We run end-of-line packing as a service in our customers' halls, and we build and repair our own equipment.
We need a movable robot cell that stacks cartons on pallets, so that our crews no longer lift them.

1. We will build 40 cells a year. This is a middle-priced product: cost matters, but a stopped line costs us more.
2. It stacks six cartons a minute, of up to 15 kg each, two shifts a day. The main carton is 378 x 286 x 298 mm.
3. It fills two Euro pallets (1,200 x 800 x 144 mm) in turn, to 1.7 m high with the pallet. Some customers use pallets of 1,200 x 1,000 mm.
4. Cartons come from the customer's line at a height of 950 mm. The cell queues them and presents them for picking.
5. With Euro pallets, all that stands on the floor fits in 3.1 x 2.9 m. That includes two more Euro pallets of slip sheets, which our operators lay.
6. People work beside it without a fence. ISO 10218 and ISO/TS 15066 apply.
7. A pallet truck moves it (forks 540 mm over both, 85 mm high when lowered). Partly dismantled, it passes a doorway 950 mm wide. It weighs at most 750 kg without pallets.
8. Floors may not be drilled, and may be 15 mm out of level.
9. Sites supply 230 V, 16 A, single-phase, and air at 6 bar.
10. An emergency stop or a power cut must drop neither the arm nor the carton.
11. Our other grippers must fit: tool face ISO 9409-1-50-4-M6.
12. Our fitters must be able to open and repair every axis.
13. The halls are dry, with cardboard dust.
14. We have a general machine and fabrication shop with painting and assembly. Outside suppliers cover foundry work of all kinds, forging, plastics, rubber, printed parts, gears, heat treatment and electronics.

# The design

**Two pallets within one arm's reach**

Six cartons a minute leave ten seconds for each, so reach and floor space decide the layout before speed does. A gantry over both pallets would have to span about 2.5 m and clear loads of 1.7 m. It would have to come apart at every doorway. I choose a jointed arm on a post.

With both pallets side by side in front of the arm, a base 690 mm deep puts the wrist about 1,700 mm from the shoulder axis, J2, for the farthest carton on a 1,000 mm pallet. With the post between the pallets, the farthest carton needs √(1,420² + 740²) = 1,600 mm. So the pallets stand 940 mm apart with the post between them and the conveyor behind. At 880 mm the arm's root would pass only 19 mm from a pallet's edge line and hit a leaning load; much beyond 940 mm, the pallet guides wouldn't pass the doorway. The slip sheets fill the corners beside the conveyor. Links of 950 and 750 mm reach 1,700 mm; two of 750 mm would miss that carton.

J2 lies 1,440 mm above the floor. The wrist then works 740 mm below it for the first layer. It works 865 mm above it when a carton passes 50 mm over a full load, which needs about 1,665 mm of reach. A shoulder 300 mm lower would need about 1,835 mm, so I would have to add a lift. At this height the post can be fixed.

The upper arm stands 298 mm to one side, so the forearm folds past it. Setting cartons down level takes five of this arm's axes. The sixth, J4 along the forearm, lets the wrist swing round an obstacle.

**What each joint must hold**

I size for lasting torque, with the arm straight out and level. I allow 15 kg for the carton, 5 for the gripper, 8 for wrist and flange, 19 for the forearm, 8 for the elbow and 37 for the upper arm; these masses are estimates. J2 then holds 9.81 x (28 x 1.70 + 19 x 1.40 + 8 x 0.95 + 37 x 0.55) = about 1,000 Nm. A 9 Nm motor through 160:1, less a quarter for losses, gives 1,080 Nm. That is only 8% in hand, but no carton position needs the arm quite straight: the worst takes 9.81 x (28 x 1.42 + 19 x 1.23 + 8 x 0.95 + 37 x 0.55) = about 890 Nm, which leaves 21%.

- J1 carries no weight in torque. Ramping about 100 kg m² at 2.1 rad/s² takes 210 Nm. It gets J2's drive all the same, so one set of parts serves both, and its output bearing carries the same 1,000 Nm as tilt.
- J3 holds 9.81 x (28 x 0.75 + 19 x 0.45) = 290 Nm against 540.
- J4 holds 28 x 9.81 x 0.185 = 51 Nm, plus 11 for the gripper's offset, against 135.
- J5 needs about 80 Nm if a carton is ever tipped level, against 105.
- J6 needs 20 x 9.81 x 0.058 = 11 Nm, against 50.

Every joint has a spring-applied brake on the motor shaft. J2's holds 9 x 160 = 1,440 Nm, above the load and below the gear's 1,530 Nm peak.

A bought arm would be quicker, but its joints are usually closed to the user. I build the drives from bought frameless motors, strain wave gears, crossed roller bearings and brakes, all round a hollow shaft. Housings, shields and caps are turned from aluminium bar; shafts and torque sensors are turned from 42CrMo4, because they carry the torque.

To feel a person, I could read motor current, but that looks through the gear's friction. Instead a sensor sits after each gear. Its rim carries weight and tilt, and its four spokes carry torque alone. Two bridges on the spokes are compared with each other.

**Links, covers and the harness inside**

The six arm bodies are sand-cast in A356. At 40 a year a die would not pay, and welded links would need many fixtures for these curved shapes. The walls of the five moving ones are 6 to 9 mm. The upper arm's slimmest closed section is 144 mm across with a 9 mm wall; even J2's full 1,000 Nm makes only about 8 MPa there. The weaker sections, cut open for the covers, have yet to be worked out for J2's peak and fatigue. Openings at the corners let a hand reach most of the joint screws and plugs. Their covers are sintered PA12, which needs no tool, on rubber gaskets against the dust.

Cables outside the links would snag on cartons, so the arm's harness runs through the joints. It is held at the foot, upper arm, forearm and flange. The worst span crosses J5 and J6: (180 + 225)° over 1.2 m is about 340° a metre, against the 360° the cable must be made for.

**Holding a carton by its top**

Side clamps need gaps between cartons, and this pattern leaves 3 mm. I use a foam suction pad of 370 x 280 mm with 44 cells. At -300 mbar they hold 30,400 mm² x 0.03 N/mm² = 910 N; the carton weighs 147 N. Each cell breathes through a 0.6 mm hole, so uncovered cells do not spoil the vacuum: 44 x 2.4 = 106 Nl/min, and the ejector draws 130. The ejector has a dust filter, and a non-return valve that keeps air from leaking back through it when the supply fails. The hood over the valves is vacuum-formed ABS.

**A base that stays put without anchors**

J1's peak of 1,530 Nm tries to turn the base on the floor. About 5,300 N on rubber soles, at a mean radius of 0.61 m and a friction of 0.6, resists 1,900 Nm. The deck is 45 mm steel plate and weighs 180 kg. Without that weight the soles would hold only 1,300 Nm, so the thick plate earns its place as ballast.

The forks have 580 mm between the runners and 110 mm under the deck. The post is a 340 mm square tube with 8 mm walls. Its flanges are faced after welding and clamped on bare steel. Pins locate each joint. The smallest, a dowel and a diamond pin of 8 mm on a 250 mm circle under the arm, would see 6.1 kN each if the screws gave no friction at all. In the diamond pin's relieved head, of about 28 mm², that is 215 MPa, so this pin is hardened. Its 1.6 mm land would still press 480 MPa into the cast foot and dent it, so the screws' grip has to be worked out.

The outer pallet stops ride on slides in a cross beam, and move out 200 mm for the wider pallets. The beam comes off with four M10 screws, once the inner guides are removed.

The conveyor has fifteen rollers at 65 mm pitch, so a carton that is wholly on the bed lies on at least five. They are skewed by 10°, which brings each carton against one side guide. One geared motor turns the middle roller, and round belts pass the drive on. The right rail's slots are open at the top, so one roller comes out alone. Frames and panels are sawn tube and laser-cut, folded sheet, which suit 40 a year without tooling.

**Building and opening it**

The base, post and cabinet go together first. Each drive is built and its sensor calibrated on the bench. The arm then grows from the foot outward: drive, sensor, next link, with the harness threaded as it goes. Only J4's drive goes into the outer link, the forearm, before that is screwed to the elbow. The gripper is leak-tested before four bolts go in through its pad. The pallet stops follow, and the conveyor comes last: its legs are tied to the beam, then the roller bed is set on them.

**Check against the brief**

- Volume: the processes suit 40 a year, but the shop's hours for 240 drives are to be worked out. Cost: not costed; parts and hours must be priced before release.
- 15 kg: met, with 890 Nm against J2's 1,080 and 147 N against the pad's 910. Two shifts: gear and cable life to be tested.
- Six a minute: to be tested. Two swings of up to 140°, in 3 s each, leave 4 s for gripping and setting down. The carton then averages about 1 m/s and peaks higher, which is allowed only while nobody is near. While someone is near, six a minute is missed: carton, gripper and half of the 72 kg of arm beyond J2 make 56 kg, which against a chest of 40 kg act as 56 x 40 / 96 = 23 kg. By the chest limit below, the carton may do at most √(2 x 1.6 / 23) = 0.37 m/s, and two such swings then take about 16 s. Where the arm could meet a head it must stop altogether, and its wrist is about 1.5 m up at each pick. Whether the slower rate and these stops will do must be asked of the buyer.
- Pallets and 1.7 m loads: met for reach. Above about 1.3 m, though, the arm's root passes 49 mm from the pallet's edge line, or 41 mm if the pallet is pushed against its guide. A load that overhangs or leans by more will be hit, so a light beam along that edge must stop the arm first.
- Infeed at 950 mm: met; the conveyor's legs adjust 15 mm down and 25 up. Its 1,114 mm bed queues two cartons of 378 mm.
- Floor area: met, 2,757 x 2,680 mm with Euro pallets.
- No fence: missed at full speed, to be tested at a lower one; contact forces must be measured on the finished cell. At full speed they will be too high: the carton alone carries 0.5 x 15 x 1² = 7.5 J, and ISO/TS 15066 allows a chest about 1.6 J. Safety laser scanners must slow the arm when someone comes near; their range and the safe speed have to be worked out. At head height, where no contact is allowed, they must stop it. The safety functions' rating under ISO 10218 isn't shown yet and must be calculated.
- Pallet truck: met for the base, with 20 mm beside the forks and at least 19 above; the conveyor is unbolted from the beam and moved on its own. Its legs leave the forks only 450 mm, so it needs low bars to be lifted from the side. Doorway: met, 924 mm without the beam and with the arm parked, which leaves 13 mm a side. Mass: about 620 kg by estimate, to be weighed.
- Floors: slope met, as the feet raise the base by up to 25 mm. Standing without anchors is to be tested: against J1's peak the soles need a friction of at least 0.48, also on cardboard dust.
- Supply: met by budget, 9 + 2 + 1 = 12 A. Air at the ejector is 4.2 bar by estimate against the 4 it needs, to be tested.
- Stop and power cut: the arm is held. The valves keep sucking without power, but there is no air reserve, so the carton falls if the site's air also fails. That part is missed. The ejector's non-return valve lets no air back, but the carton itself leaks, so a battery-fed vacuum pump on the gripper must hold it until it is taken off; its flow has to be worked out from the cartons' leakage, and its weight uses up part of J2's 21%.
- Tool face: met. Grippers centre in the 31.5 mm bore or on the standard's 63 mm outer rim. The flange is 114 mm across, so its face is stepped back by 8 mm to leave that rim; on a plain face, grippers of the second kind would need an adapter.
- Repair: met, with two drawbacks. J4's plugs are reached only by drawing its drive, and a stator is changed together with its housing.
- Dust: seals and gaskets are fitted; to be tested. The controller's fan and grilles still need filters.

Some other weak spots stay open. The hood overhangs the carton and sits only 15 mm above it, so neighbouring cartons must not stand higher: the arm's program has to fill each layer before the next. The joints have no hard stops, so the controller alone protects the harness; stops have to be added. The cabinet door opens only over an empty pallet place; can the fitters wait for one? The buyer hasn't said yet. The encoder chips' pins and track sizes must be checked against their data sheets before boards are ordered.

The model that follows doesn't have the scanners, the vacuum pump and the other additions named above yet. I won't release it until all are in.

design.py (build123d, millimetres) builds the pieces and their assembly, and ends with product, the parts list, where each made piece names the folder of its shop programs. Part 1 of 5:

FILE: design.py
"""Compact palletizing cell: a six-axis collaborative arm on a steel base, with vacuum gripper and roller conveyor."""
import math
from bisect import bisect
from collections import defaultdict
from functools import cache, wraps
from itertools import accumulate, pairwise
from types import SimpleNamespace as Sizes

from build123d import *


# ---------------------------------------------------------------- axes and pose
J1_Y, MOUNT_Z = 785, 1070
SHOULDER_H, UPPER_ARM, FOREARM, WRIST_OFFSET, FLANGE_L = 370, 950, 750, 185, 180
SWING, LEAN, FOLD, GRIP_TURN = 21.3, 16.5, 132.5, 15
BEND = 180 - LEAN - FOLD
J2_SEAM, J3_SEAM, J4_SEAM, J5_SEAM, SEAM_GAP = 162, 108, 150, 105, 1
FOOT_H, ARM_OFFSET, J4_SEAT, J6_SEAT = 130, 298, 184, 97
J1_SEAT, J1_SPIGOT = 175, 216  # the foot goes on up inside the orange ring, so that J1's plugs and harness have room under the drive

# ---------------------------------------------------------------- the links' skins
# Each link lies in its own XZ plane. axis: the corners of its centre line; radii: (distance along it, radius);
# blend: the radius in the crook; sweep: how far from a corner the sections begin to fan round it; wall
ROOT, CROWN = ARM_OFFSET - J2_SEAM, ARM_OFFSET - J2_SEAM + UPPER_ARM
FOREARM_L, WRIST_NECK = FOREARM - J4_SEAT, WRIST_OFFSET - J5_SEAM
LINKS = {
    "upper arm": Sizes(axis=[(J2_SEAM, 0), (ARM_OFFSET, 0), (ARM_OFFSET, UPPER_ARM), (J3_SEAM + SEAM_GAP, UPPER_ARM)], wall=9, blend=22, sweep=210,
                       radii=[(0, 121), (ROOT, 123), (ROOT + 90, 111), (ROOT + 220, 91), (ROOT + 400, 76), (ROOT + 580, 72), (ROOT + 740, 79), (ROOT + 850, 88), (CROWN, 100), (CROWN + 100, 93), (CROWN + 189, 91)]),
    "elbow": Sizes(axis=[(J3_SEAM, 0), (0, 0), (0, J4_SEAM)], wall=8, blend=16, sweep=170, radii=[(0, 91), (J3_SEAM, 93), (J3_SEAM + 80, 87), (J3_SEAM + J4_SEAM, 79)]),
    "forearm": Sizes(axis=[(0, J4_SEAT), (0, FOREARM), (J5_SEAM - SEAM_GAP, FOREARM)], wall=7, blend=22, sweep=150,
                     radii=[(0, 76), (200, 67), (350, 64), (470, 71), (FOREARM_L, 78), (FOREARM_L + 60, 72), (FOREARM_L + 104, 67)]),
    "wrist": Sizes(axis=[(-WRIST_NECK, 0), (0, 0), (0, J6_SEAT)], wall=6, blend=10, sweep=140, radii=[(0, 67), (WRIST_NECK, 76), (WRIST_NECK + 60, 64), (WRIST_NECK + J6_SEAT, 59)]),
}
SHOULDER_R, SHOULDER_SKIRT, SHOULDER_WALL, BARREL_R = 119, 188, 9, 121
RUN_ON = 90

# Covers: the link, its corner, the tilt and offset of the parting face, and the screws on one half of that face.
COVERS = {
    "shoulder": Sizes(link="shoulder", corner=(0, 0), tilt=-47, offset=3, screws=[(146, 0), (83, 88), (-25, 103), (-125, 63)]),
    "root": Sizes(link="upper arm", corner=(ARM_OFFSET, 0), tilt=117, offset=40, screws=[(-132, 0), (-61, 82), (41, 90)]),
    "crown": Sizes(link="upper arm", corner=(ARM_OFFSET, UPPER_ARM), tilt=56, offset=2, screws=[(130, 0), (62, 70), (-52, 71)]),
    "elbow": Sizes(link="elbow", corner=(0, 0), tilt=-133, offset=2, screws=[(-107, 0), (-27, 76), (88, 44)]),
    "forearm": Sizes(link="forearm", corner=(0, FOREARM), tilt=-53, offset=4, screws=[(-96, 0), (-34, 57), (52, 42)]),
    "wrist": Sizes(link="wrist", corner=(0, 0), tilt=128, offset=4, screws=[(15, 58), (-60, 34)]),
}
COVER_WALL, EAR_W, EAR_T, COVER_GRIP, COVER_BOSS = 3, 16, 16, 6, 8.5
GASKET, GASKET_GAP = 1, 0.8  # rubber sheet, and the gap that squeezes it by a fifth
LIGHT_AT, LIGHT_L, LIGHT_W = -6, 155, 20
LAMP = (COVER_WALL - 1, COVER_WALL + 1, 5)  # the LED tape's two faces under the skin, and its margin

# ---------------------------------------------------------------- drives
# By the size of the strain wave gear. z = 0 is the seat in the link that carries the motor, +z is toward the output.
# Bolt circles are (count, thread, circle, length); ball and tube_ball are (name, outside, width) of the bearings of shaft and cable tube; lead is (hole, radius)
# The six-pole motor sockets, by their pitch: length, width, height, half the span of their screws, and amperes at 600 V
SOCKETS = {5.7: (20, 14, 16, 14, 23), 4.2: (15, 11, 14, 11, 9), 3: (11, 8, 11, 9, 8.5)}
DRIVES = {
    50: Sizes(d=206, flange=10, spline=24, bearing=28, lap=10, sensor=16, seat=18, web=14, case=156, stator=140, rotor=84, stack=44, brake=18, shaft=55, bore=45, tube=(42, 3),
              ball=("6811", 72, 9), tube_ball=("6708", 50, 6), cup=127, boss=96, ring_bolts=(12, 8, 188, 70), hub_bolts=(12, 10, 74, 30), rim_bolts=(8, 8, 149, 20), out_bolts=(8, 10, 170, 30),
              rear_bolts=(4, 4, 148, 30), stack_screw=(6, 55), cap_screw=35, lead=(8, 61), socket=5.7, board="large",
              ratio=160, rated=1080, peak=1530, motor="1300 W, 9 Nm at stall, 2200 rpm", holds=9, grams=Sizes(stator=2900, rotor=800, spline=2900, cup=700, wave=1000, outer=2500, inner=1750, brake=1500, disc=150)),
    40: Sizes(d=160, flange=8, spline=20, bearing=24, lap=9, sensor=14, seat=15, web=12, case=128, stator=115, rotor=70, stack=38, brake=16, shaft=45, bore=36, tube=(32, 2),
              ball=("6809", 58, 7), tube_ball=("6706", 37, 4), cup=102, boss=76, ring_bolts=(12, 6, 146, 60), hub_bolts=(8, 8, 58, 25), rim_bolts=(8, 6, 117, 16), out_bolts=(8, 8, 132, 25),
              rear_bolts=(4, 3, 121.5, 25), stack_screw=(5, 45), cap_screw=30, lead=(8, 50), socket=5.7, board="large",
              ratio=120, rated=540, peak=800, motor="750 W, 6 Nm at stall, 2400 rpm", holds=6, grams=Sizes(stator=1700, rotor=480, spline=1400, cup=400, wave=520, outer=1200, inner=800, brake=900, disc=90)),
    32: Sizes(d=136, flange=7, spline=16, bearing=20, lap=9, sensor=11, seat=13, web=10, case=110, stator=95, rotor=62, stack=18, brake=14, shaft=45, bore=36, tube=(32, 2),
              ball=("6809", 58, 7), tube_ball=("6706", 37, 4), cup=82, boss=62, ring_bolts=(12, 5, 124, 50), hub_bolts=(8, 6, 48, 20), rim_bolts=(8, 5, 97, 12), out_bolts=(8, 6, 116, 20),
              rear_bolts=(4, 3, 103, 25), stack_screw=(4, 35), cap_screw=30, lead=(6, 42), socket=4.2, board="large",
              ratio=100, rated=135, peak=330, motor="400 W, 1.8 Nm at stall, 3000 rpm", holds=2, grams=Sizes(stator=480, rotor=100, spline=1000, cup=200, wave=240, outer=720, inner=520, brake=560, disc=55)),
    25: Sizes(d=108, flange=7, spline=15, bearing=19, lap=7, sensor=10, seat=12, web=8, case=84, stator=70, rotor=48, stack=26, brake=14, shaft=35, bore=30, tube=(27, 2),
              ball=("6807", 47, 7), tube_ball=("6705", 32, 4), cup=64, boss=50, ring_bolts=(8, 5, 97, 45), hub_bolts=(8, 5, 39, 16), rim_bolts=(12, 4, 75, 12), out_bolts=(6, 5, 90, 16),
              rear_bolts=(4, 3, 77, 25), stack_screw=(4, 35), cap_screw=30, lead=(6, 30), socket=3, board="small",
              ratio=100, rated=105, peak=200, motor="300 W, 1.4 Nm at stall, 3000 rpm", holds=2, grams=Sizes(stator=380, rotor=115, spline=620, cup=110, wave=140, outer=520, inner=260, brake=350, disc=30)),
    20: Sizes(d=92, flange=6, spline=12, bearing=16, lap=7, sensor=9, seat=11, web=0, case=72, stator=60, rotor=42, stack=20, brake=12, shaft=30, bore=25, tube=(22, 2),
              ball=("6806", 42, 7), tube_ball=("6704", 27, 4), cup=51, boss=42, ring_bolts=(8, 4, 83, 40), hub_bolts=(8, 4, 33, 16), rim_bolts=(6, 4, 62.5, 10), out_bolts=(6, 4, 76, 20),
              rear_bolts=(4, 3, 66, 20), stack_screw=(3, 30), cap_screw=30, lead=(6, 26), socket=3, board="small",
              ratio=100, rated=50, peak=105, motor="150 W, 0.7 Nm at stall, 3000 rpm", holds=0.6, grams=Sizes(stator=210, rotor=65, spline=380, cup=65, wave=65, outer=340, inner=180, brake=220, disc=20)),
}
# Play of a pilot, of one that centres the gear's cup, of one in a casting and of a bonded seat; oversize of a press fit and of a rubber ring
FIT, CUP_FIT, CASTING_FIT, GLUE_GAP, PRESS, RUBBER_GRIP = 0.04, 0.02, 0.12, 0.06, 0.04, 0.4
FLAT, SENSOR_SINK, SPIGOT, STOCK, LEAD_IN, V_RING_GRIP = 0.8, 3, 2, 2.5, 0.6, 0.85
# The wave generator's thrust (614 N at most) goes forward through the front bearing to the housing's shoulder, and rearward through the rear bearing and a shim to the end shield.
# The shim is picked to leave the rotor END_FLOAT; 40 K of warming adds 0.03, against the brake disc's 0.2 of air.
SHIM_GAP, END_FLOAT = 1, 0.04
MEMBRANE, MAGNET_HUB, TRACK_T, READ_GAP, CAP_FLOOR, SOCKET_T, PLUG_HOLE, CAP_SCREWS = 0.8, 5, 1.1, 2.5, 5, 2.5, 9, (60, 120, 240, 300)
CARRIER_T, BUSH_COLLAR, AMPLIFIER, GAUGE_T, BUS_D, RELIEF_L = 1.5, 1.5, (4, 11, 6), 0.3, 3.5, 3  # a bush's nose is as long as the carrier is thick
# Each encoder ring has a master track and, inside it, a nonius track with one pole pair less. They stand proud of the hub, 0.5 over the sensor chip; fine poles keep their field from the other ring's chip.
# magnet: the tracks' outside and inside; pairs and pole: the master's pole pairs and their pole width; apart: from track to track, as the chip wants it
BOARDS = {"large": Sizes(outside=92, inside=48, circle=83, flat=38, magnet=(67, 50), sensor="iC-MU150", pairs=64, pole=1.5, apart=3.6),
          "small": Sizes(outside=58, inside=28, circle=50, flat=23, magnet=(43, 29), sensor="iC-MU200", pairs=32, pole=2, apart=4)}
BOARD_T, BOARD_HOLES, BOARD_PLUGS = 1.6, (210, 270, 330), {"bus in": 180, "bus out": 0}
for v in DRIVES.values():
    v.top = v.flange + v.spline + v.bearing
    v.mouth, v.face = v.top - v.lap, v.top + 1 + v.sensor
    v.cup_top = v.top + 1 - SPIGOT
    v.cup_floor = v.cup_top - 1.5 * v.hub_bolts[1] - 1
    v.front = -v.ball[2]
    v.stator_top = v.front - 1
    v.rear = v.stator_top - v.stack - 2
    v.case_end, v.shield_end = v.rear - 3, v.rear - v.ball[2] - 2.5
    v.brake_end = v.shield_end - v.brake
    v.shaft_end = v.brake_end - 1 - MAGNET_HUB
    v.board_z = v.shaft_end - READ_GAP
    v.tube_step = v.board_z - BOARD_T - READ_GAP
    v.cap_floor = v.tube_step - MAGNET_HUB - 1.4
    v.cap_rim, v.cap_back, v.tube_end = v.brake_end + SPIGOT, v.cap_floor - CAP_FLOOR, v.cap_floor - v.tube_ball[2]
    v.cap_end = v.tube_end - 0.5 - BUSH_COLLAR - CARRIER_T
    v.hub_top = v.face - SENSOR_SINK
    v.carrier_top = v.hub_top + CARRIER_T
    v.wave = (v.flange + 3, v.flange + v.spline - 2)
    v.pilot, v.recess, v.seal, v.shaft_seal, v.brake_pilot = v.cup + 14, v.d + 2, v.d + 10, v.shaft + 12, v.ball[1] + 2
    v.race_bore, v.sensor_d, v.tube_seat, v.bush = v.cup + 3, v.d - 2, v.tube[0] - 2, v.tube[0] + 2
    v.journal, v.ball_seat, v.loose_seat = v.shaft + 0.01, v.ball[1] - round(v.ball[1] / 3000, 3), v.ball[1] + 0.03  # k5, M7, F7
    v.sensor_pilot = v.race_bore - CUP_FIT
    v.tube_head, v.tube_journal, v.cap_seat = v.tube_seat + 0.02, v.tube_seat - 0.01, v.tube_ball[1] - 0.01  # n6, g6, M7
    v.dowel, v.dowel_l = (6, 16) if v.d > 150 else (4, 12)
    v.washed = v.out_bolts[3] > v.web + v.sensor - 1 and v.web > 0  # washers keep the output screws' tips 2 off the bearing
# The harness is held at four places only: foot, upper arm, forearm and tool flange. Between them it is 1.35, 1.5 and 1.2 m long, so the two joints
# of a span, both at the ends of their ranges, twist no cable by more than the 360 degrees a metre that it is made for. Each motor's plug is moulded onto its cable's sheath.
# A stay carries each middle clamp: its drive, how far it reaches, the clamp's bore, and where its rubber insert grips each core
STAYS = {"upper arm": Sizes(joint="J3", reach=360, bore=28, cores={"first hose": (3, 5), "second hose": (0, -1.3), "tool": (5.6, -4.8), "bus": (-2.5, 4),
                                                                   "J3": (-6.5, -6.1), "J4": (-7.7, 1.5), "J5": (7.9, 0.5), "J6": (0.8, -8)}),
         "forearm": Sizes(joint="J4", reach=130, bore=22, cores={"first hose": (0.5, 5), "second hose": (2, -4.5), "tool": (-3, -0.5), "bus": (5, 1), "J5": (-5.8, 4.5), "J6": (-4.2, -6)})}
# The foot's clamp stands on the foot's cover, and keeps the twist of J1 from the crimps and fittings in the connector plate
CLAMPS = {"foot": Sizes(reach=75, bore=28, cores={"first hose": (-6.2, -7.5), "second hose": (6.2, -7.5), "tool": (0, -10.3), "lamp": (0, -5.3), "bus": (-2.5, 9.5),
                                                  "J2": (-8.3, 2.5), "J3": (9, 2.3), "J4": (3.5, 8), "J5": (-1.5, -1), "J6": (3.7, -1.9)}), **STAYS}
STAY_T, CLAMP_L = 3, 20
# The bus crosses each joint between a strain relief in the cap and an amplifier's potting, with a coil of slack about the joint's axis:
# its radius, where it begins and ends along the drive, and its turns. So it is twisted by 320 degrees a metre at most
SLACK = {"J1": (62, 96, 101, 0.875), "J2": (62, 97, 102, 0.625), "J3": (52, 84, 93, 1.75), "J4": (44, 72, 80, 1.625), "J5": (35, 69, 74, 1.5), "J6": (36, -123, -131, 1.875), "earth": (44, 87, 92, 1.25)}
# The harness's coil of slack beyond each clamp: its radius, where its middle lies across the link, where it begins and ends along it, its first corner's angle, and its sides, six to a turn
COILS = {"upper arm": Sizes(r=42, x=ARM_OFFSET + 8, z=(680, 800), start=180, sides=16), "forearm": Sizes(r=38, x=0, z=(445, 630), start=-90, sides=18)}
MARK_D, MARK_DEEP, MARK_FROM_SEAM = 3, 1.5, 8  # the witness marks line up across each seam at the joint's zero

# ---------------------------------------------------------------- foot, tool flange, gripper
FOOT_R, FOOT_NECK, FOOT_RIM, FOOT_ROOM, FOOT_BOLTS, FOOT_BOLT_Z = 143, 112, 38, 100, 250, 24
BOX_W, BOX_Y, BOX_H, WINDOW, WINDOW_Z, PLATE_T, FOOT_LUGS = 124, 150, 126, (84, 76), 68, 8, (184, 138)
FOOT_RECESS, FOOT_COVER_CIRCLE = (112, 52, 144, 5), 212  # for the foot's cover: radius, half width and reach under the box, and depth
PLATE_SCREWS = [(x, y) for x in (-48, 48) for y in (-46, 46)]
PLUG, PLUG_FLANGE, PLUG_WINDOW, PLUG_SCREWS = (73, 43), 93, (60, 35), [(x, y) for x in (-41.5, 41.5) for y in (-16, 16)]  # rectangular connector housing, size 10B
PLUG_Z, PLUG_L, GLAND_X, AIR_INLETS, TOOL_INLET, PLATE_EARTH = -17, 135, 17, {"first hose": (-33, 24), "second hose": (33, 24)}, (0, 29), (-15, 13)
FLANGE_D, TOOL_CIRCLE, TOOL_BORE, TOOL_RIM = 114, 50, 31.5, (63, 8)  # ISO 9409-1-50-4-M6; the outer rim's diameter and height
FLANGE_PORTS, FLANGE_PORT_Z, PORT_L = {"first hose": (5, 10), "tool": (55, 8), "spare": (105, 8), "second hose": (305, 10)}, 152, 14  # angle and thread
FLANGE_ROOM, FLANGE_CLOCK = 63, 25  # the flange's screws are turned by so much, and the ports pass between them
GRIP_OFFSET, HOOD, HOOD_CORNER, HOOD_Z, HOOD_BEVEL, HOOD_T = 58, (464, 392), 110, (-11.5, 61.5), 27, 2.5
PAD, PAD_CORNER, CELLS, CELL_PITCH = (370, 280), 55, (8, 6), 40
ADAPTER_D, ADAPTER_L, ADAPTER_CIRCLE, ADAPTER_SINK = 76, 41, 62, 8  # under the hood
HOOD_HOLE, LEAD_HOLE, LEAD_HOLE_X = FLANGE_D + 3, (44, 34), 42
VACUUM_T, CHANNEL, CELL_PLATE_T, FOAM_T = 12, (8, 5), 3, 20
# Both hoses of the arm (4.8 m, bore 4) feed the valve block side by side. Each carries half of the ejector's 250 Nl/min and loses 1 bar with its fittings,
# and valve and short hose lose 0.3: the regulator's 5.5 bar leave 4.2 at the nozzle.
# At -300 mbar the 44 cells hold 910 N, and half of them 455 N. The restrictors are drilled in the cell plate: each open one passes 2.4 of the ejector's 130 Nl/min.
PAD_LAYERS = {"gasket": (1.2, 6, 9.4), "plate": (CELL_PLATE_T, 0.6, None), "foam": (FOAM_T, 30, 15)}  # thickness, hole at a cell and at a screw
NARROW_CELL = 22  # the two cells next to the key holes, which so keep their wall of foam
KEY_HOLE, PORT_D, PORT_GROOVE = 11, 8, (13, 3, 1.5)  # the key holes pass the heads of the gripper's bolts; the groove's circle, width and depth, for an O-ring 10 x 2
GRIP_L = ADAPTER_L + VACUUM_T + GASKET_GAP + CELL_PLATE_T + FOAM_T
PAD_SCREWS = [(x, y) for x in (-120, 0, 120) for y in (-126, 126)] + [(x, y) for x in (-171, 171) for y in (-70, 70)]
PAD_SCREWS += [(x, y) for x in (-80, 0, 80) for y in (-80, 80)] + [(x, y) for x in (-120, 40) for y in (-40, 40)]  # between the cells
HOOD_POSTS = [(x, y) for x in (-120, 120) for y in (-85, 85)]
EJECTOR_AT, VALVE_AT = (100, 40), (100, -10)

# ---------------------------------------------------------------- base; y = 0 is the front of the pallets
PALLET, PALLET_X, PALLET_YS, SHEETS_H = (800, 1200, 144), 470, (0, 1276), 98  # EN 13698-1; the arm's root sweeps out to 421
CARTON, CARTON_AT, CARTON_PITCH = (378, 286, 298), (679, 167), (381, 289)
BASE_X, BASE_FRONT, DECK_Y, BASE_BACK, RUNNER_TOP, GUIDE_T, DECK_Z = 335, 30, 455, 1200, 105, 5, 155
RUNNER, RUNNER_X, RUNNER_Y, RUNNER_FEET = (100, 60, 5), 340, 170, [(366, y) for y in (300, 1100)]
SOLE, LEVELLER_H = (70, 3), 70  # each foot goes 6 down and 25 up
GUIDE_X, GUIDE_KNEE, GUIDE_TIP, GUIDE_LOW, GUIDE_BOLTS = 462, 205, 295, 35, [(366, y) for y in (200, 450, 845)]
GUIDE_SLOTS = [(366, y) for y in (255, 640, 1040)]
DECK_W, DECK_CORNER, DECK_SCREWS = 690, 8, [(316, y) for y in (530, 1060)]
EDGE_BREAK = 0.5  # the chamfer round the top of the deck and of the adapter plate
BEAM, BEAM_L, BEAM_Y, BEAM_Z, BEAM_FEET, SLIDE, SLIDE_L, SLIDE_BOLTS = (70, 70, 4), 1800, 1238, 75, 600, (60, 60, 4), 870, (655, 855)
# The beam is screwed, on bare steel, to a plate welded on each runner's end. Without it the base is 924 wide and passes a doorway.
RUNNER_END, RUNNER_END_SCREWS, BEAM_KEY_HOLE = (94, 54, 10), (-35, 35), 18  # the key holes in the beam's back pass the screws' heads
WIDE_PALLET = 200  # the slides are set out by so much for pallets of 1200 x 1000
STOP_X, STOP_LINE, STOP_Z, STOP_FLANGE, STOP_T = 1280, [(48, -250), (0, -175), (0, 175), (48, 250)], (10, 140), 35, 4
INNER_LINE, INNER_BOLTS = [(340, 0), (465, 0), (465, 190), (410, 250)], [(360, z) for z in (62, 88)]
DUCT_W, DUCT_Y, DUCT_H, DUCT_SCREWS = 440, (1045, 1075, 1195), 40, [(x, 1057) for x in (-150, 150)]
DUCT_SLOTS = [(x, 1175) for x in (-45, 45)]
PALLET_SENSOR_AT, SENSOR_DIP, SENSOR_KNEE = (268, 1150), 35, 61  # it looks down at the pallet's edge
DECK_EARTH, RAIL_EARTH, SHELF_EARTH, COLUMN_EARTH = (160, 480), (246, -400), (-20, 559), (130, -195)
THIN, BRACKET_T, BRACE_T, STRUT_T, MOTOR_PLATE_T, CRADLE_FOOT_T, FLOOR_T, BACKING_T = 2, 3, 4, 5, 5, 5, 6, 6  # sheet of covers, brackets and plates

# ---------------------------------------------------------------- pedestal
COLUMN, PEDESTAL_FOOT, HEAD_W, HEAD_T, ADAPTER_T, HEAD_BOLTS, CABLE_WAY = (340, 340, 8), (440, 10), 350, 16, 20, 130, 200
COLUMN_Z = (DECK_Z + PEDESTAL_FOOT[1], MOUNT_Z - ADAPTER_T - HEAD_T)
HEAD_CORNERS = [(x, y) for x in (-HEAD_BOLTS, HEAD_BOLTS) for y in (-HEAD_BOLTS, HEAD_BOLTS)]
PEDESTAL_BOLTS = [(x, y) for x in (-198, 198) for y in (-198, -67, 67, 198)]
# Bolts clamp the pedestal on bare steel: its flanges are faced after welding, and all four faces, the deck's too, are masked from the powder. A dowel and a diamond pin in each joint take the torque of J1.
PEDESTAL_DOWELS, HEAD_DOWELS = [(-198, 0), (198, 0)], [(-130, -100), (130, 100)]
PANEL_W, PANEL_T, PANEL_X, NOTCH_X, NOTCH = 300, 2, 126, 70, (28, 24)
PANELS = {"upper": ((700, 1025), [(x, 820) for x in (-PANEL_X, PANEL_X)]),
          "lower": ((178, 692), [(x, z) for x in (-PANEL_X, PANEL_X) for z in (675, 597, 505, 373)] + [(0, 675), (0, 505)]),
          "air side": ((178, 692), [(-PANEL_X, 675), (-PANEL_X, 373), (PANEL_X, 373), (-50, 595), (PANEL_X, 595)])}
CABLE_HOLE, AIR_HOLE, WAY_D, HOSE_HOLE, HOSE_WAY_D = (-90, 280), (0, 665), 28, (NOTCH_X, 1015), 20

# ---------------------------------------------------------------- cabinet, controller, pendant
POST, POST_X, POST_YS, POST_FOOT_T, CABINET_TOP = (40, 100, 4), 105, (112, 508), 6, 868
CABINET, CABINET_Y, DOOR_T, CABINET_SCREWS, RAIL_ZS, LATCHES = (190, 500, 500), 310, 20, (410, 826), (735, 520), [(132, 450), (132, 755)]
STRUT_ENDS, SHELF, SHELF_Z, SHELF_LIP = ((-35, 177), (105, 382)), (-358, 57, 552), 575, 28
CONTROLLER, CONTROLLER_AT, CONTROLLER_EARS = (277, 410, 370), (-192, 340), [(156, y) for y in (-130, 70)]
FRONT_SCREWS, POST_HOLES = [(-123, z) for z in (167, 248, 330)] + [(-50, 167), (-40, 288), (62, 115), (62, 288)], (335, 578)
SHELF_SCREWS = [(x, y) for x in (-120, 56) for y in (-190, 97)]
PENDANT_AT, PENDANT_TILT, TABLET, CRADLE_Z, CRADLE_SCREWS, CRADLE_FOOT_SCREWS = (180, 152, 1052), 60, (170, 240, 12), -55, [(x, -102) for x in (-40, 40)], [(x, 76) for x in (150, 225)]

# ---------------------------------------------------------------- conveyor; y = 0 is the middle of its bed
CONVEYOR_Y, BED_L, BED_X, BED_Z, RAIL_T = 2157, 1114, 265, (835, 955), 3
ROLLERS, ROLLER_PITCH, ROLLER_D, ROLLER_L, ROLLER_Z, SKEW = 15, 65, 40, 510, 930, 10
BELT_D, BELT_R, BELT_AT, DRIVE_BELT, DRIVE_BELT_AT, MOTOR_Z = 5, 17.5, -236, (9.4, 3), -170, 745
LEG, LEG_YS, LEG_LOW, RUNG, RUNG_ZS, LEG_BOLT_Z, FOOT_SCREW_Z = (40, 40, 4), (-452, 398), 50, (40, 30, 3), (240, 710), 760, 95
LEG_TRAVEL, AXLE_WASHER = (-15, 25), 4  # a leg slides so far on its foot; the taper washer's mean thickness
AXLE_D, AXLE_SLOT, RAIL_LIP = 12, (9.2, 8.2), 38
LOW_ROW, POST_ROWS, ROD_Z, ROD_D, ROD_L, GUIDE_Z, GUIDE_BAR = 854, (878, 900), 985, 12, 1120, 1092, (207, -227, 363)
BAR_T, STOP_BAR_L, SPIGOT_TUBE, END_PLATE_Z, GUARD_LOW = 15, 470, (30, 30, 4), (865, 1004), 645
SIDE_POSTS = {-1: (-404, -14, 376), 1: (-441, -51, 339)}
END_SCREW_Y, STOP_RODS, STOP_Z_ROD, GUARD_Y, MOTOR_PLATE_SCREWS = -532, (-153, 153), 976, (-135, 120), [(235, y) for y in (-60, 60)]
TIE, TIE_Y, TIE_BOLT_Z, BRACE_YS, TIE_X = (40, 40, 4), (1208, 1735), 134, (1300, 1590), 202


# ================================================================ features that many pieces share
G_QUARTER = 13.16  # ISO 228, G1/4
PITCH = {3: 0.5, 4: 0.7, 5: 0.8, 6: 1, 8: 1.25, 10: 1.5, 12: 1.75, 16: 2, 20: 1.5, G_QUARTER: 1.337}
CLEAR = {3: 3.4, 4: 4.5, 5: 5.5, 6: 6.6, 8: 9, 10: 11, 12: 13.5, 16: 17.5}
TAP_DRILL = {3: 2.5, 4: 3.3, 5: 4.2, 6: 5, 8: 6.8, 10: 8.5, 12: 10.2, 16: 14}
HEAD = {3: 5.5, 4: 7, 5: 8.5, 6: 10, 8: 13, 10: 16, 12: 18, 16: 24}
WASHER = {8: (16, 8.4, 1.6), 10: (20, 10.5, 2), 12: (24, 13, 2.5), 16: (30, 17, 3)}
DIAMOND_LAND = 0.2  # of the pin's diameter; with a pilot's play on the head, the two holes' distance may be off by 0.08
RIVET_NUT = {4: 6, 6: 9, 8: 11, 10: 13}
POINT = math.tan(math.radians(20))  # drills of 140 degrees
FEATURES, drawing = {}, []
UNDER = Rot(180, 0, 0)
FACING = {"+x": Rot(0, 90, 0), "-x": Rot(0, -90, 0), "+y": Rot(-90, 0, 0), "-y": Rot(90, 0, 0), "+z": Rot(0, 0, 0), "-z": UNDER}


def piece(build):
    """Builds a piece once, and keeps its table of holes and its turned or sawn section for the machines."""
    @cache
    @wraps(build)
    def built(*sizes):
        drawing.append(Sizes(holes=[], nuts=[], slots=[], profile=None, stock=None))
        part = build(*sizes)
        FEATURES[id(part)] = drawing.pop()
        return part
    return built


def on(face, *points):
    """Places on a face that looks that way; holes and screws go into it."""
    return [Pos(*p) * FACING[face] for p in points]


def circle(count, diameter, z, start=0):
    return [Rot(0, 0, start + 360 * k / count) * Pos(diameter / 2, 0, z) for k in range(count)]


def round_body(points):
    """A solid of revolution about z from (r, z) corners."""
    return Solid.revolve(Face(Wire.make_polygon([(r, 0, z) for r, z in points])), 360, Axis.Z)


def chamfered(points):
    """(r, z) corners; a third number chamfers that corner."""
    out = []
    for before, (r, z, *size), after in zip(points[-1:] + points[:-1], points, points[1:] + points[:1]):
        for other in (before, after) if size else ():
            run = math.dist((r, z), other[:2])
            out.append((r + (other[0] - r) * size[0] / run, z + (other[1] - z) * size[0] / run))
        out += [(r, z)] * (not size)
    return out


def turned(*points, at=Pos(), mode=Mode.ADD):
    if mode == Mode.ADD and drawing and not drawing[-1].profile:
        drawing[-1].profile = chamfered(list(points))
    add(round_body(chamfered(list(points))).moved(at), mode=mode)


def ring(outside, inside, z0, z1, at=Pos(), mode=Mode.ADD):
    turned((inside / 2, z0), (outside / 2, z0), (outside / 2, z1), (inside / 2, z1), at=at, mode=mode)


def block(xs, ys, zs, radius=0, about=Axis.Z, at=Pos(), mode=Mode.ADD):
    """A box between limits, its edges along one axis rounded."""
    box = Solid.make_box(*(abs(b - a) for a, b in (xs, ys, zs)), Plane((min(xs), min(ys), min(zs))))
    add((box.fillet(radius, box.edges().filter_by(about)) if radius else box).moved(at), mode=mode)


def holes(kind, d, depth, places, blind=False, sink=None):
    """Drilled, reamed or tapped holes, down each place's z. sink: a counterbore (d, depth), or a countersink (d,)."""
    r = d / 2
    side = [(r, -depth)]
    if blind:
        core, further = {"tap": (TAP_DRILL.get(d, d) / 2, 2 * PITCH.get(d, 0)), "ream": (r - 0.1, 1), "drill": (r, 0)}[kind]
        side += [(core, -depth), (core, -depth - further)] * bool(further) + [(0, -depth - further - core * POINT)]
    else:
        side += [(0, -depth)]
    mouth = [(r, 0)] if not sink else [(sink[0] / 2, 0), (sink[0] / 2, -sink[1]), (r, -sink[1])] if len(sink) == 2 else [(sink[0] / 2, 0), (r, r - sink[0] / 2)]
    tool = round_body([(0, 0), *mouth, *side])
    add([tool.moved(at) for at in places], mode=Mode.SUBTRACT)
    drawing[-1].holes += [Sizes(kind=kind, d=d, depth=depth, blind=blind, sink=sink, at=at) for at in places]


def drilled(d, depth, places, **more):
    holes("drill", d, depth, places, **more)


def tapped(thread, depth, places, **more):
    holes("tap", thread, depth, places, **more)


def reamed(d, depth, places, **more):
    holes("ream", d, depth, places, **more)


def for_nuts(thread, wall, places):
    """Holes for blind rivet nuts, where the wall is thinner than the screw."""
    drilled(RIVET_NUT[thread] + 0.1, wall, places)
    drawing[-1].nuts += [(thread, wall, at) for at in places]


def slotted(width, span, depth, places):
    """Milled slots down each place's z; the centres of their ends lie span apart along its x."""
    for at in places:
        with BuildSketch(Plane(at)) as slot:
            SlotCenterToCenter(span, width)
        extrude(slot.sketch, -depth, mode=Mode.SUBTRACT)
        drawing[-1].slots.append(Sizes(width=width, span=span, depth=depth, at=at))


def sawn(kind, length, *sizes):
    """A length of stock along z from 0: round (d), tube (d, wall), rect (w, h), box (w, h, wall) or angle (w, h, wall)."""
    with BuildSketch() as section:
        if kind in ("round", "tube"):
            Circle(sizes[0] / 2)
            if kind == "tube":
                Circle(sizes[0] / 2 - sizes[1], mode=Mode.SUBTRACT)
        elif kind == "rect":
            Rectangle(*sizes)
        elif kind == "box":
            RectangleRounded(*sizes[:2], 2 * sizes[2])
            RectangleRounded(sizes[0] - 2 * sizes[2], sizes[1] - 2 * sizes[2], sizes[2], mode=Mode.SUBTRACT)
        else:
            Rectangle(sizes[0], sizes[2], align=Align.MIN)
            Rectangle(sizes[2], sizes[1], align=Align.MIN)
    extrude(section.sketch, length)
    drawing[-1].stock = (kind, length, *sizes)


def folded(points, t, radius=None):
    """The section of a bent sheet: points run along one face, and the metal lies on their left. Inside radius: 1.5 t."""
    radius, spots = radius or 1.5 * t, [complex(*p) for p in points]
    ways = [(b - a) / abs(b - a) for a, b in pairwise(spots)]
    wires = []
    for shift in (0, t):
        edges, last = [], spots[0] + ways[0] * 1j * shift
        for corner, (before, after) in zip(spots[1:], pairwise(ways)):
            turn = math.atan2((after / before).imag, (after / before).real)
            arm = radius + t if turn > 0 else -radius
            centre = corner - before * abs(arm * math.tan(turn / 2)) + before * 1j * arm
            arc = [centre - way / abs(way) * 1j * (arm - shift) for way in (before, before + after, after)]
            edges += [Edge.make_line((last.real, last.imag), (arc[0].real, arc[0].imag)), Edge.make_three_point_arc(*[(p.real, p.imag) for p in arc])]
            last = arc[2]
        end = spots[-1] + ways[-1] * 1j * shift
        wires.append(edges + [Edge.make_line((last.real, last.imag), (end.real, end.imag))])
    ends = [Edge.make_line(wires[0][k] @ u, wires[1][k] @ u) for k, u in ((0, 0), (-1, 1))]
    return Face(Wire(wires[0] + wires[1] + ends))


def bent(along, span, points, t, radius=None):
    """Bent sheet between two limits along x (section in y, z), y (section in x, z) or z (section in x, y)."""
    plane, way = {"x": (Plane.YZ, Vector(1, 0, 0)), "y": (Plane.XZ, Vector(0, 1, 0)), "z": (Plane.XY, Vector(0, 0, 1))}[along]
    extrude(Pos(way * span[0]) * (plane * folded(points, t, radius)), span[1] - span[0], dir=way)


def octagon(length, width, corner):
    x, y = length / 2, width / 2
    return [(x, corner - y), (x, y - corner), (x - corner, y), (corner - x, y), (-x, y - corner), (-x, corner - y), (corner - x, -y), (x - corner, -y)]


# ================================================================ standard parts
@piece
def make_screw(standard, d, length):
    with BuildPart() as screw:
        tip = min(0.12 * d, 0.6)
        shank = [(0, -length), (d / 2 - tip, -length), (d / 2, tip - length)]
        if standard == "ISO4762":
            top = d
            turned(*shank, (d / 2, 0), (HEAD[d] / 2, 0), (HEAD[d] / 2, d, d / 12), (0, d))
        elif standard == "ISO7380":
            top, r = 0.55 * d, {4: 3.8, 5: 4.75, 6: 5.25, 8: 7}[d]
            turned(*shank, (d / 2, 0), (r, 0), (r, 0.15 * top), (0.9 * r, 0.4 * top), (0.42 * r, top), (0, top))
        elif standard == "ISO10642":
            top = 0
            turned(*shank, (d / 2, -0.62 * d), (1.12 * d, 0), (0, 0))
        elif standard == "ISO4017":
            turned(*shank, (d / 2, 0), (0, 0))
            extrude(hexagon(HEAD[d]), 0.64 * d)
        else:
            top = 0
            turned(*shank, (d / 2, 0), (0, 0))
        if standard not in ("ISO4017", "ROD"):
            extrude(Pos(0, 0, top) * hexagon(d * (0.8 if standard == "ISO4762" else 0.55)), -0.4 * d, mode=Mode.SUBTRACT)
    return screw.part


def hexagon(across):
    return Face(Wire.make_polygon([Vector(across / math.sqrt(3), 0).rotate(Axis.Z, 60 * k) for k in range(6)]))


@piece
def make_nut(d, across, height):
    with BuildPart() as nut:
        extrude(hexagon(across), height)
        Hole(d / 2)
    return nut.part


@piece
def make_rivet_nut(d, wall):  # as it is set; without its knurl and its thin head
    r, neck = RIVET_NUT[d] / 2, wall + 2
    with BuildPart() as nut:
        turned((d / 2 + 0.3, 0), (r + 0.05, 0), (r + 0.05, -wall), (r + 1.4, -wall), (r + 1.4, -wall - 1.5), (r, -wall - 1.5), (r, -neck - d, 0.4), (0, -neck - d), (0, -neck), (d / 2 + 0.3, -neck))
        tapped(d, d, [Pos(0, 0, -neck)])
    return nut.part


@piece
def make_washer(outside, inside, t):
    with BuildPart() as washer:
        ring(outside, inside, 0, t)
    return washer.part


@piece
def make_o_ring(bore, cord):
    with BuildPart() as seal:
        Torus((bore + cord) / 2, cord / 2)
    return seal.part


@piece
def make_ring(outside, inside, height):
    """A plain bought ring: seal or stator."""
    with BuildPart() as part:
        turned((inside / 2, 0, 0.3), (outside / 2, 0, 0.3), (outside / 2, height, 0.3), (inside / 2, height, 0.3))
    return part.part


@piece
def make_bearing_ring(outside, bore, width, inner):
    """Half of a ball bearing. The balls are drawn as a ridge on the inner ring, in the outer ring's groove"""
    r, middle, ball = round(bore / 2 + 0.16 * (outside - bore), 1) + 0.05 * (not inner), width / 2, (outside - bore) / 8
    race = [(r, 0), (r, middle - ball), (r + ball, middle), (r, middle + ball), (r, width)]
    seat = (bore if inner else outside) / 2
    with BuildPart() as part:
        turned(*race, (seat, width, 0.3), (seat, 0, 0.3))
    return part.part


@piece
def make_dowel(d, length):
    with BuildPart() as pin:
        turned((0, 0), (d / 2, 0, d / 10), (d / 2, length, d / 10), (0, length))
    return pin.part


@piece
def make_diamond_pin(d, length, head):
    """The second pin of a pair. Its head is relieved to two lands on y, so it clocks the piece and gives along x, the line to the round pin."""
    land, r = DIAMOND_LAND * d / 2, (d - FIT) / 2
    with BuildPart() as pin:
        turned((0, 0), (d / 2, 0, d / 10), (d / 2, length - head), (r, length - head), (r, length, d / 10), (0, length))
        with BuildSketch(Plane.XY.offset(length - head)):
            Circle(d)
            Polygon((land, r), (-land, r), (-0.7 * r, 0), (-land, -r), (land, -r), (0.7 * r, 0), align=None, mode=Mode.SUBTRACT)
        extrude(amount=head, mode=Mode.SUBTRACT)
    return pin.part


# ================================================================ skins
def through(rows):
    """A curve through (x, value) rows that never overshoots them, level beyond its ends."""
    xs = [x for x, _ in rows]
    rates = [(b[1] - a[1]) / (b[0] - a[0]) for a, b in pairwise(rows)]
    slopes = [0, *(2 * p * q / (p + q) if p * q > 0 else 0 for p, q in pairwise(rates)), 0]

    def value(x):
        k = min(max(bisect(xs, x) - 1, 0), len(rates) - 1)
        h = xs[k + 1] - xs[k]
        t = min(max((x - xs[k]) / h, 0), 1)
        return (1 + 2 * t) * (1 - t) ** 2 * rows[k][1] + t * t * (3 - 2 * t) * rows[k + 1][1] + h * t * (1 - t) * ((1 - t) * slopes[k] - t * slopes[k + 1])
    return value


@cache
def legs(link):
    """The straights of a link's centre line, as x + z j: start, direction, length, distance so far. Both ends run on."""
    corners = [complex(*p) for p in LINKS[link].axis]
    ways = [(b - a) / abs(b - a) for a, b in pairwise(corners)]
    corners[0] -= ways[0] * RUN_ON
    corners[-1] += ways[-1] * RUN_ON
    lengths = [abs(b - a) for a, b in pairwise(corners)]
    return list(zip(corners, ways, lengths, accumulate([-RUN_ON, *lengths]))), through(LINKS[link].radii)


def nearest(link, p):
    """For each straight, nearest first: how far a point lies outside its tube, and the tube's radius there."""
    straights, radius = legs(link)
    found = []
    for start, way, length, so_far in straights:
        s = min(max(((p - start) / way).real, 0), length)
        found.append((abs(p - start - way * s) - radius(so_far + s), radius(so_far + s)))
    return sorted(found)


def crossing(inside, reach):
    """Where inside(s) ends, between 0 and reach."""
    low, high = 0, reach
    for _ in range(30):
        low, high = ((low + high) / 2, high) if inside((low + high) / 2) else (low, (low + high) / 2)
    return low


@cache
def link_skin(link, inset=0):
    """The link's outer body, or with an inset the room in it: one loft through sections that fan round each corner."""
    straights, _ = legs(link)
    sweep, blend = LINKS[link].sweep, LINKS[link].blend + inset
    hand = (straights[1][1] / straights[0][1]).imag
    stations = []
    for k, (start, way, length, _) in enumerate(straights):
        first, last = sweep * (k > 0), length - sweep * (k < len(straights) - 1)
        count = max(round((last - first) / (sweep / 7)), 1)
        stations += [(start + way * (first + (last - first) * i / count), way * 1j * hand) for i in range(count + 1)]
        if k < len(straights) - 1:
            pivot = start + way * last + way * 1j * hand * sweep
            for turn in (math.radians(a) for a in range(6, 90, 6)):
                inward = way * 1j * hand * complex(math.cos(turn), hand * math.sin(turn))
                stations.append((pivot - inward * sweep / max(math.cos(turn), math.sin(turn)), inward))

    def in_crook(p):
        a, b = (gap + inset for gap, _ in nearest(link, p)[:2])
        return max(blend, a) < math.hypot(max(blend - a, 0), max(blend - b, 0))

    sides = ([], [])
    for centre, inward in stations:
        half = -nearest(link, centre)[0][0] - inset
        crook = crossing(lambda s: s < 0.9 * half or in_crook(centre + inward * s), 1.8 * half + blend)
        back = crossing(lambda s: nearest(link, centre - inward * s)[0][0] + inset < 0, 2 * half)
        turns = [math.radians(a) for a in range(0, 181, 18)]
        spots = [centre + inward * math.cos(t) * ((crook + back) / 2 + (crook - back) / 2 * math.tanh(3 * math.cos(t)) / math.tanh(3)) for t in turns]
        for side, sign in zip(sides, (1, -1)):
            ahead = Vector(0, sign * half * turns[1], 0)
            side.append(Edge.make_spline([(p.real, sign * half * math.sin(t), p.imag) for p, t in zip(spots, turns)], [ahead, -ahead], parameters=list(range(len(turns))), scale=False))
    flanks = [Shell.make_loft([Wire([edge]) for edge in side]).face() for side in sides]
    ends = [Face(Wire([sides[0][k], sides[1][k]])) for k in (0, -1)]
    return Solid(Shell(flanks + ends)).fix()


@cache
def shoulder_skin(inset=0):
    """An upright drum with a shallow dome, and the barrel of J2 growing out of it."""
    # The two meet in an edge, without a blend
    r, foot = SHOULDER_R - inset, -SHOULDER_SKIRT - RUN_ON
    with BuildPart() as skin:
        with BuildSketch(Plane.XZ):
            with BuildLine():
                Polyline((0, 123 - inset), (0, foot), (r, foot), (r, 52))
                Spline((r, 52), (r - 9, 83 - inset / 2), (65 - inset / 3, 110 - inset), (0, 123 - inset), tangents=[(0, 1), (-1, 0)])
            make_face()
        revolve(axis=Axis.Z)
        with BuildSketch(Plane.XY):
            with BuildLine():
                Polyline((-45, 98 - inset), (-45, 0), (J2_SEAM + RUN_ON, 0), (J2_SEAM + RUN_ON, BARREL_R - inset), (110, BARREL_R - inset))
                Spline((110, BARREL_R - inset), (15, 117 - inset), (-45, 98 - inset), tangents=[(-1, 0), (-1, -0.6)])
            make_face()
        revolve(axis=Axis.X)
    return skin.part.solid()


def skin_of(link, inset=0):
    return shoulder_skin(inset) if link == "shoulder" else link_skin(link, inset)


# ================================================================ the drives
def bolts(pattern, z, half=False):
    count, _, diameter, _ = pattern
    return circle(count, diameter, z, 180 / count * half)


def dowel_at(v, z):
    return circle(1, v.out_bolts[2], z, 180 + 180 / v.out_bolts[0])


def seat_dowel(v, z):
    return circle(1, v.ring_bolts[2], z, 270)


def stack_screws(v, z):
    return circle(2, v.ring_bolts[2], z)


def rim_screws(v, z):
    return circle(v.rim_bolts[0], v.rim_bolts[2], z, 90 / v.out_bolts[0])


def cap_screws(v, z):
    return [circle(1, v.rear_bolts[2], z, angle)[0] * UNDER for angle in CAP_SCREWS]


def socket_at(v):
    return Pos(0, v.lead[1], v.cap_back) * UNDER


def socket_screws(v, z):
    return [Pos(side * SOCKETS[v.socket][3], 0, z) for side in (-1, 1)]


def board_plug(board, name, z):
    return circle(1, BOARDS[board].circle - 1, z, BOARD_PLUGS[name])[0]


def lead_at(v, z):
    return circle(1, 2 * v.lead[1], z, 90)


def board_screws(board, z):
    return [circle(1, BOARDS[board].circle, z, angle)[0] for angle in BOARD_HOLES]


def flat_bore(v, z0, z1, play):
    """The bore of what the shaft drives by its flat."""
    with BuildSketch(Plane.XY.offset(z0)) as bore:
        Circle((v.shaft - 1 + play) / 2)
        with Locations(((v.shaft - 1 + FIT) / 2 - FLAT, 0)):
            Rectangle(5, v.shaft, align=(Align.MIN, Align.CENTER), mode=Mode.SUBTRACT)
    extrude(bore.sketch, z1 - z0, mode=Mode.SUBTRACT)


@piece
def make_motor_housing(size):
    v = DRIVES[size]
    case, stator, ball, pilot = (v.case - CASTING_FIT) / 2, (v.stator + GLUE_GAP) / 2, v.ball_seat / 2, (v.pilot - FIT) / 2
    with BuildPart() as housing:
        turned((stator, v.case_end, 0.5), (case, v.case_end, 0.5), (case, 0), (v.d / 2, 0, 0.3), (v.d / 2, v.flange, 0.3), (pilot, v.flange), (pilot, v.flange + SPIGOT, 0.5),
               (v.shaft_seal / 2, v.flange + SPIGOT, 0.5), (v.shaft_seal / 2, 2), (v.shaft / 2 + 4, 2), (v.shaft / 2 + 4, 0), (ball, 0), (ball, v.front, 0.5),
               (stator - 2, v.front), (stator - 2, v.stator_top), (stator, v.stator_top))
        drilled(CLEAR[v.ring_bolts[1]], v.flange, bolts(v.ring_bolts, v.flange, True))
        tapped(v.stack_screw[0], v.flange, stack_screws(v, v.flange))
        reamed(v.dowel, v.flange, seat_dowel(v, v.flange))
        tapped(v.rear_bolts[1], 12, [at * UNDER for at in bolts(v.rear_bolts, v.case_end, True)], blind=True)
    return housing.part

@piece
def make_end_shield(size):
    v = DRIVES[size]
    ball, spigot, pilot, floor = v.loose_seat / 2, v.stator / 2, (v.brake_pilot - FIT) / 2, v.rear + v.front - SHIM_GAP
    with BuildPart() as shield:
        turned((ball - 2, v.shield_end - 1.5, 0.3), (pilot, v.shield_end - 1.5, 0.3), (pilot, v.shield_end), (v.case / 2 - 0.2, v.shield_end, 0.3), (v.case / 2 - 0.2, v.case_end),
               (spigot, v.case_end), (spigot, v.rear, 0.5), (ball, v.rear, 0.5), (ball, floor), (ball - 2, floor))
        drilled(CLEAR[v.rear_bolts[1]], v.case_end - v.shield_end, [at * UNDER for at in bolts(v.rear_bolts, v.shield_end, True)])
        drilled(v.lead[0], v.rear - v.shield_end, [at * UNDER for at in lead_at(v, v.shield_end)])
    return shield.part


@piece
def make_encoder_cap(size):
    """It is centred on the brake, covers the encoders, and carries the cable tube's rear bearing and the motor socket. Its lip keeps the cable bush in."""
    v = DRIVES[size]
    room, outside, seat, boss, lip = v.stator / 2, v.case / 2 - 0.2, v.cap_seat / 2, v.tube_ball[1] / 2 + 3, v.tube[0] / 2
    with BuildPart() as cap:
        turned((lip, v.cap_end, 0.3), (boss, v.cap_end, 0.3), (boss, v.cap_back), (outside, v.cap_back, 0.5), (outside, v.cap_rim, 0.3), (room, v.cap_rim, 0.3), (room, v.cap_floor),
               (seat, v.cap_floor, 0.3), (seat, v.tube_end), (v.bush / 2, v.tube_end), (v.bush / 2, v.cap_end + CARRIER_T), (lip, v.cap_end + CARRIER_T))
        drilled(CLEAR[v.rear_bolts[1]], v.cap_rim - v.cap_back, cap_screws(v, v.cap_back))
        drilled(v.lead[0], CAP_FLOOR, [socket_at(v)])
        drilled(PLUG_HOLE, CAP_FLOOR, [board_plug(v.board, name, v.cap_back) * UNDER for name in BOARD_PLUGS])
        tapped(3, CAP_FLOOR, [socket_at(v) * at for at in socket_screws(v, 0)])
    return cap.part


@piece
def make_strain_relief():
    """A split rubber bush in the cap, over a board's plug: it grips the bus lead, so that neither twist nor pull reaches the plug."""
    r, bore = (PLUG_HOLE + RUBBER_GRIP) / 2, (BUS_D - RUBBER_GRIP) / 2
    with BuildPart() as bush:
        turned((bore, -CAP_FLOOR - 0.6), (r, -CAP_FLOOR - 0.6), (r + 0.6, -CAP_FLOOR), (r, -CAP_FLOOR), (r, 0), (r + 0.6, 0), (r + 0.6, 1.5), (bore + 1.2, RELIEF_L), (bore, RELIEF_L))
    return bush.part


@piece
def make_tube_seal(size):
    """A V-ring on the cable tube: it keeps the gear's grease out of the hollow shaft, and so off the brake."""
    r = (DRIVES[size].tube[0] - V_RING_GRIP) / 2
    with BuildPart() as seal:
        turned((r, 3), (r + 3.4, -0.2), (r + 4.2, -0.2), (r + 1.5, 3), (r + 4.2, 3.5), (r + 4.2, 7.5), (r, 7.5))
    return seal.part


def shaft_flats(v):
    return [(v.shaft_end, v.shield_end + 1), v.wave]


@piece
def make_rotor_shaft(size):
    v = DRIVES[size]
    seat, end, middle, (rear, front) = v.journal / 2, (v.shaft - 1) / 2, v.shaft / 2 + 1.5, shaft_flats(v)
    with BuildPart() as shaft:
        turned((v.bore / 2, rear[0], 0.3), (end, rear[0], 0.3), (end, rear[1]), (seat, rear[1] + 1), (seat, v.rear), (middle, v.rear, 0.3), (middle, v.front - 4), (middle + 2, v.front - 4),
               (middle + 2, v.front - 1), (middle, v.front - 1), (middle, v.front), (seat, v.front), (seat, front[0] - 1), (end, front[0]), (end, front[1], 0.3), (v.bore / 2, front[1], 0.3))
        for span in (rear, front):
            block((end - FLAT, seat + 1), (-seat, seat), span, mode=Mode.SUBTRACT)
    return shaft.part


def sensor_windows(v):
    """Middle radius, width and sweep of the four pockets that leave the gauged spokes."""
    width = (v.race_bore - v.boss) / 2 - 1.5
    radius = (v.boss + width) / 2
    return radius, width, round(90 - math.degrees((width + 0.7 * v.sensor) / radius))


@piece
def make_torque_sensor(size):
    """Its solid rim lies between the output bearing and the link, and passes on weight and tilt. Its hub is screwed only to the gear's cup, so the spokes carry torque alone.
    Its bore centres the cup and its pilot fits the bearing; the pockets' floors close the gear's grease in."""
    v = DRIVES[size]
    low, floor, sink = v.top + 1, v.face - SENSOR_SINK, v.race_bore / 2 - 1
    bore, pilot, outside = v.bush / 2, v.sensor_pilot / 2, (v.sensor_d - CASTING_FIT) / 2
    radius, width, sweep = sensor_windows(v)
    thread = v.rim_bolts[1]
    with BuildPart() as sensor:
        turned((bore, v.cup_top, 0.3), (pilot, v.cup_top, 0.3), (pilot, low), (outside, low, 0.5), (outside, v.face, 0.5), (sink, v.face, 0.3), (sink, floor), (bore, floor, 0.3))
        with BuildSketch(Plane.XY.offset(v.cup_top + MEMBRANE)):
            for k in range(4):
                SlotArc(Edge.make_circle(radius, start_angle=45 + 90 * k - sweep / 2, end_angle=45 + 90 * k + sweep / 2), width)
        extrude(amount=v.sensor, mode=Mode.SUBTRACT)
        drilled(CLEAR[v.hub_bolts[1]], floor - v.cup_top, bolts(v.hub_bolts, floor))
        drilled(CLEAR[thread], v.sensor, rim_screws(v, v.face), sink=(HEAD[thread] + 1, thread + 0.5))
        tapped(v.out_bolts[1], v.sensor, bolts(v.out_bolts, v.face))
        reamed(v.dowel, v.dowel_l / 2, dowel_at(v, v.face), blind=True)
    return sensor.part


@piece
def make_cable_tube(size):
    """Its head is pressed into the gear's cup up to the shoulder; the rear step stops the output's magnet ring, and the journal runs in the cap's bearing."""
    v = DRIVES[size]
    bore, body, head, journal, top = v.tube[0] / 2 - v.tube[1], v.tube[0] / 2, v.tube_head / 2, v.tube_journal / 2, v.top + 1
    with BuildPart() as tube:
        turned((bore, v.tube_end, 0.3), (journal, v.tube_end, 0.3), (journal, v.tube_step), (body, v.tube_step), (body, v.cup_floor), (head, v.cup_floor), (head, top, 0.3), (bore, top, 0.3))
    return tube.part


@piece
def make_cable_bush(size, collar):
    """Its bore is narrower than the tube's, so the harness bends over its rounded lips and never over a steel edge.
    Its collar is shut in between the tube's end and the cap's lip or the amplifiers' carrier, and only its nose passes these."""
    v = DRIVES[size]
    bore, outside, nose, top = v.tube[0] / 2 - v.tube[1] - 0.2, (v.bush + 2 * PRESS) / 2, v.tube[0] / 2 - 0.1, collar + CARRIER_T
    with BuildPart() as bush:
        turned((bore, 0), (outside, 0, 0.3), (outside, collar, 0.3), (nose, collar), (nose, top, 0.3), (bore, top))
        fillet(bush.edges().filter_by(GeomType.CIRCLE).group_by(SortBy.RADIUS)[0], 1.1)
    return bush.part


@piece
def make_magnet_ring(board, seat):
    """A hub with the two magnet tracks on its underside."""
    outside, inside = BOARDS[board].magnet
    with BuildPart() as magnet:
        turned(((seat + CUP_FIT) / 2, 0), (outside / 2, 0), (outside / 2, MAGNET_HUB, 0.2), ((seat + CUP_FIT) / 2, MAGNET_HUB, 0.2))
        ring(outside, inside, -TRACK_T, 0)
        tapped(3, (outside - seat) / 2 + 0.3, on("+x", (outside / 2, 0, MAGNET_HUB / 2)))
    return magnet.part


@piece
def make_encoder_board(board):
    b = BOARDS[board]
    with BuildPart() as part:
        with BuildSketch():
            Circle(b.outside / 2)
            Circle(b.inside / 2, mode=Mode.SUBTRACT)
            with Locations((0, b.flat)):  # the motor's leads pass here
                Rectangle(b.outside, b.outside, align=(Align.CENTER, Align.MIN), mode=Mode.SUBTRACT)
        extrude(amount=BOARD_T)
        drilled(3.2, BOARD_T, board_screws(board, BOARD_T))
    return part.part


@piece
def make_rotor(size):
    v = DRIVES[size]
    with BuildPart() as rotor:
        ring(v.rotor, v.shaft + 3 + GLUE_GAP, v.rear + 4, v.front - 4)
    return rotor.part


@piece
def make_brake(size):
    """Spring-applied brake: magnet body and pressure plate round the disc, centred on the end shield, with a spigot for the cap and three posts for the encoder board."""
    v = DRIVES[size]
    thread, high = v.rear_bolts[1], v.shield_end - v.cap_rim
    with BuildPart() as brake:
        turned((v.shaft / 2 + 4, v.brake_end), ((v.stator - CUP_FIT) / 2, v.brake_end, 0.3), ((v.stator - CUP_FIT) / 2, v.cap_rim), ((v.case - 1) / 2, v.cap_rim), ((v.case - 1) / 2, v.shield_end),
               (v.brake_pilot / 2, v.shield_end, 0.3), (v.brake_pilot / 2, v.shield_end - 1.8), (v.shaft / 2 + 4, v.shield_end - 1.8))
        ring(2 * v.lead[1] - v.lead[0] - 2, 0, v.shield_end - 7, v.shield_end - 3.5, mode=Mode.SUBTRACT)
        for at in board_screws(v.board, 0):
            ring(5.5, 0, v.board_z, v.brake_end, at=at)
        drilled(CLEAR[thread], high, [at * UNDER for at in bolts(v.rear_bolts, v.cap_rim, True)], sink=(HEAD[thread] + 0.4, thread + 0.5))
        drilled(v.lead[0], v.brake, [at * UNDER for at in lead_at(v, v.brake_end)])
        tapped(thread, high, cap_screws(v, v.cap_rim))
        tapped(3, 8, [at * UNDER for at in board_screws(v.board, v.board_z)])
    return brake.part


@piece
def make_brake_disc(size):
    v = DRIVES[size]
    with BuildPart() as disc:
        ring(v.shaft + 6, 0, v.brake_end - 1, v.shield_end + 1)
        ring(2 * v.lead[1] - v.lead[0] - 3, 0, v.shield_end - 6.8, v.shield_end - 3.7)
        flat_bore(v, v.brake_end - 1, v.shield_end + 1, FIT)
    return disc.part


@piece
def make_circular_spline(size):
    v = DRIVES[size]
    top = v.flange + v.spline
    with BuildPart() as spline:
        turned((v.cup / 2 + 0.3, v.flange + SPIGOT + 0.3), (v.pilot / 2, v.flange + SPIGOT + 0.3), (v.pilot / 2, v.flange, 0.3), (v.d / 2 - 0.2, v.flange), (v.d / 2 - 0.2, top),
               (v.ring_bolts[2] / 2 - v.ring_bolts[1], top), (v.ring_bolts[2] / 2 - v.ring_bolts[1], top + SPIGOT, 0.5), (v.cup / 2 + 0.3, top + SPIGOT))
        drilled(CLEAR[v.ring_bolts[1]], v.spline, bolts(v.ring_bolts, top, True))
        drilled(CLEAR[v.stack_screw[0]], v.spline, stack_screws(v, top))
    return spline.part


@piece
def make_flexspline(size):
    v = DRIVES[size]
    top, bore, spigot = v.cup_top, v.tube_seat / 2, (v.bush - CUP_FIT) / 2
    with BuildPart() as cup:
        turned((v.cup / 2 - 1, v.wave[0]), (v.cup / 2, v.wave[0]), (v.cup / 2, top - 1), (v.boss / 2, top - 1), (v.boss / 2, top), (spigot, top), (spigot, top + SPIGOT, 0.3), (bore, top + SPIGOT),
               (bore, v.cup_floor, 0.3), (v.boss / 2, v.cup_floor), (v.boss / 2, top - 2), (v.cup / 2 - 1, top - 2))
        tapped(v.hub_bolts[1], top - v.cup_floor, bolts(v.hub_bolts, top))
    return cup.part


@piece
def make_wave_generator(size):
    """Its H6 bore is pressed on the shaft's ground end, and the flat drives it."""
    v = DRIVES[size]
    with BuildPart() as wave:
        ring(v.cup - 2.2, 0, *v.wave)
        flat_bore(v, *v.wave, -PRESS)
    return wave.part


def raceway(v):
    return v.ring_bolts[2] / 2 - v.ring_bolts[1] - 2


@piece
def make_outer_ring(size):
    v = DRIVES[size]
    low, r, thread = v.flange + v.spline, raceway(v), v.ring_bolts[1]
    with BuildPart() as outer:
        turned((r + 2 + FIT / 2, low), (v.d / 2, low), (v.d / 2, v.top - 1.5), (v.d / 2 - LEAD_IN, v.top), (r, v.top), (r, v.top - v.bearing / 2 + 3), (r + 2, v.top - v.bearing / 2),
               (r, v.top - v.bearing / 2 - 3), (r, low + SPIGOT + 0.3), (r + 2 + FIT / 2, low + SPIGOT + 0.3))
        drilled(CLEAR[thread], v.bearing, bolts(v.ring_bolts, v.top, True), sink=(HEAD[thread] + 0.4, thread + 0.5))
        drilled(CLEAR[v.stack_screw[0]], v.bearing, stack_screws(v, v.top), sink=(HEAD[v.stack_screw[0]] + 0.4, v.top - v.stack_screw[1] - 0.5))
    return outer.part


@piece
def make_inner_ring(size):
    """The crossed roller bearing's inner ring, with its rollers."""
    v = DRIVES[size]
    low, r, bore, middle = v.flange + v.spline + SPIGOT + 1, raceway(v) - 0.05, v.race_bore / 2, v.top - v.bearing / 2
    with BuildPart() as inner:
        turned((bore, low), (r, low), (r, middle - 3), (r + 2, middle), (r, middle + 3), (r, v.top + 1), (bore, v.top + 1, 0.3))
        tapped(v.rim_bolts[1], 2 * v.rim_bolts[1], rim_screws(v, v.top + 1), blind=True)
    return inner.part


def amplifiers(v, z):
    return circle(2, 2 * sensor_windows(v)[0] - 1, z, 45)


def spokes(v, z):
    return circle(4, 2 * sensor_windows(v)[0], z)
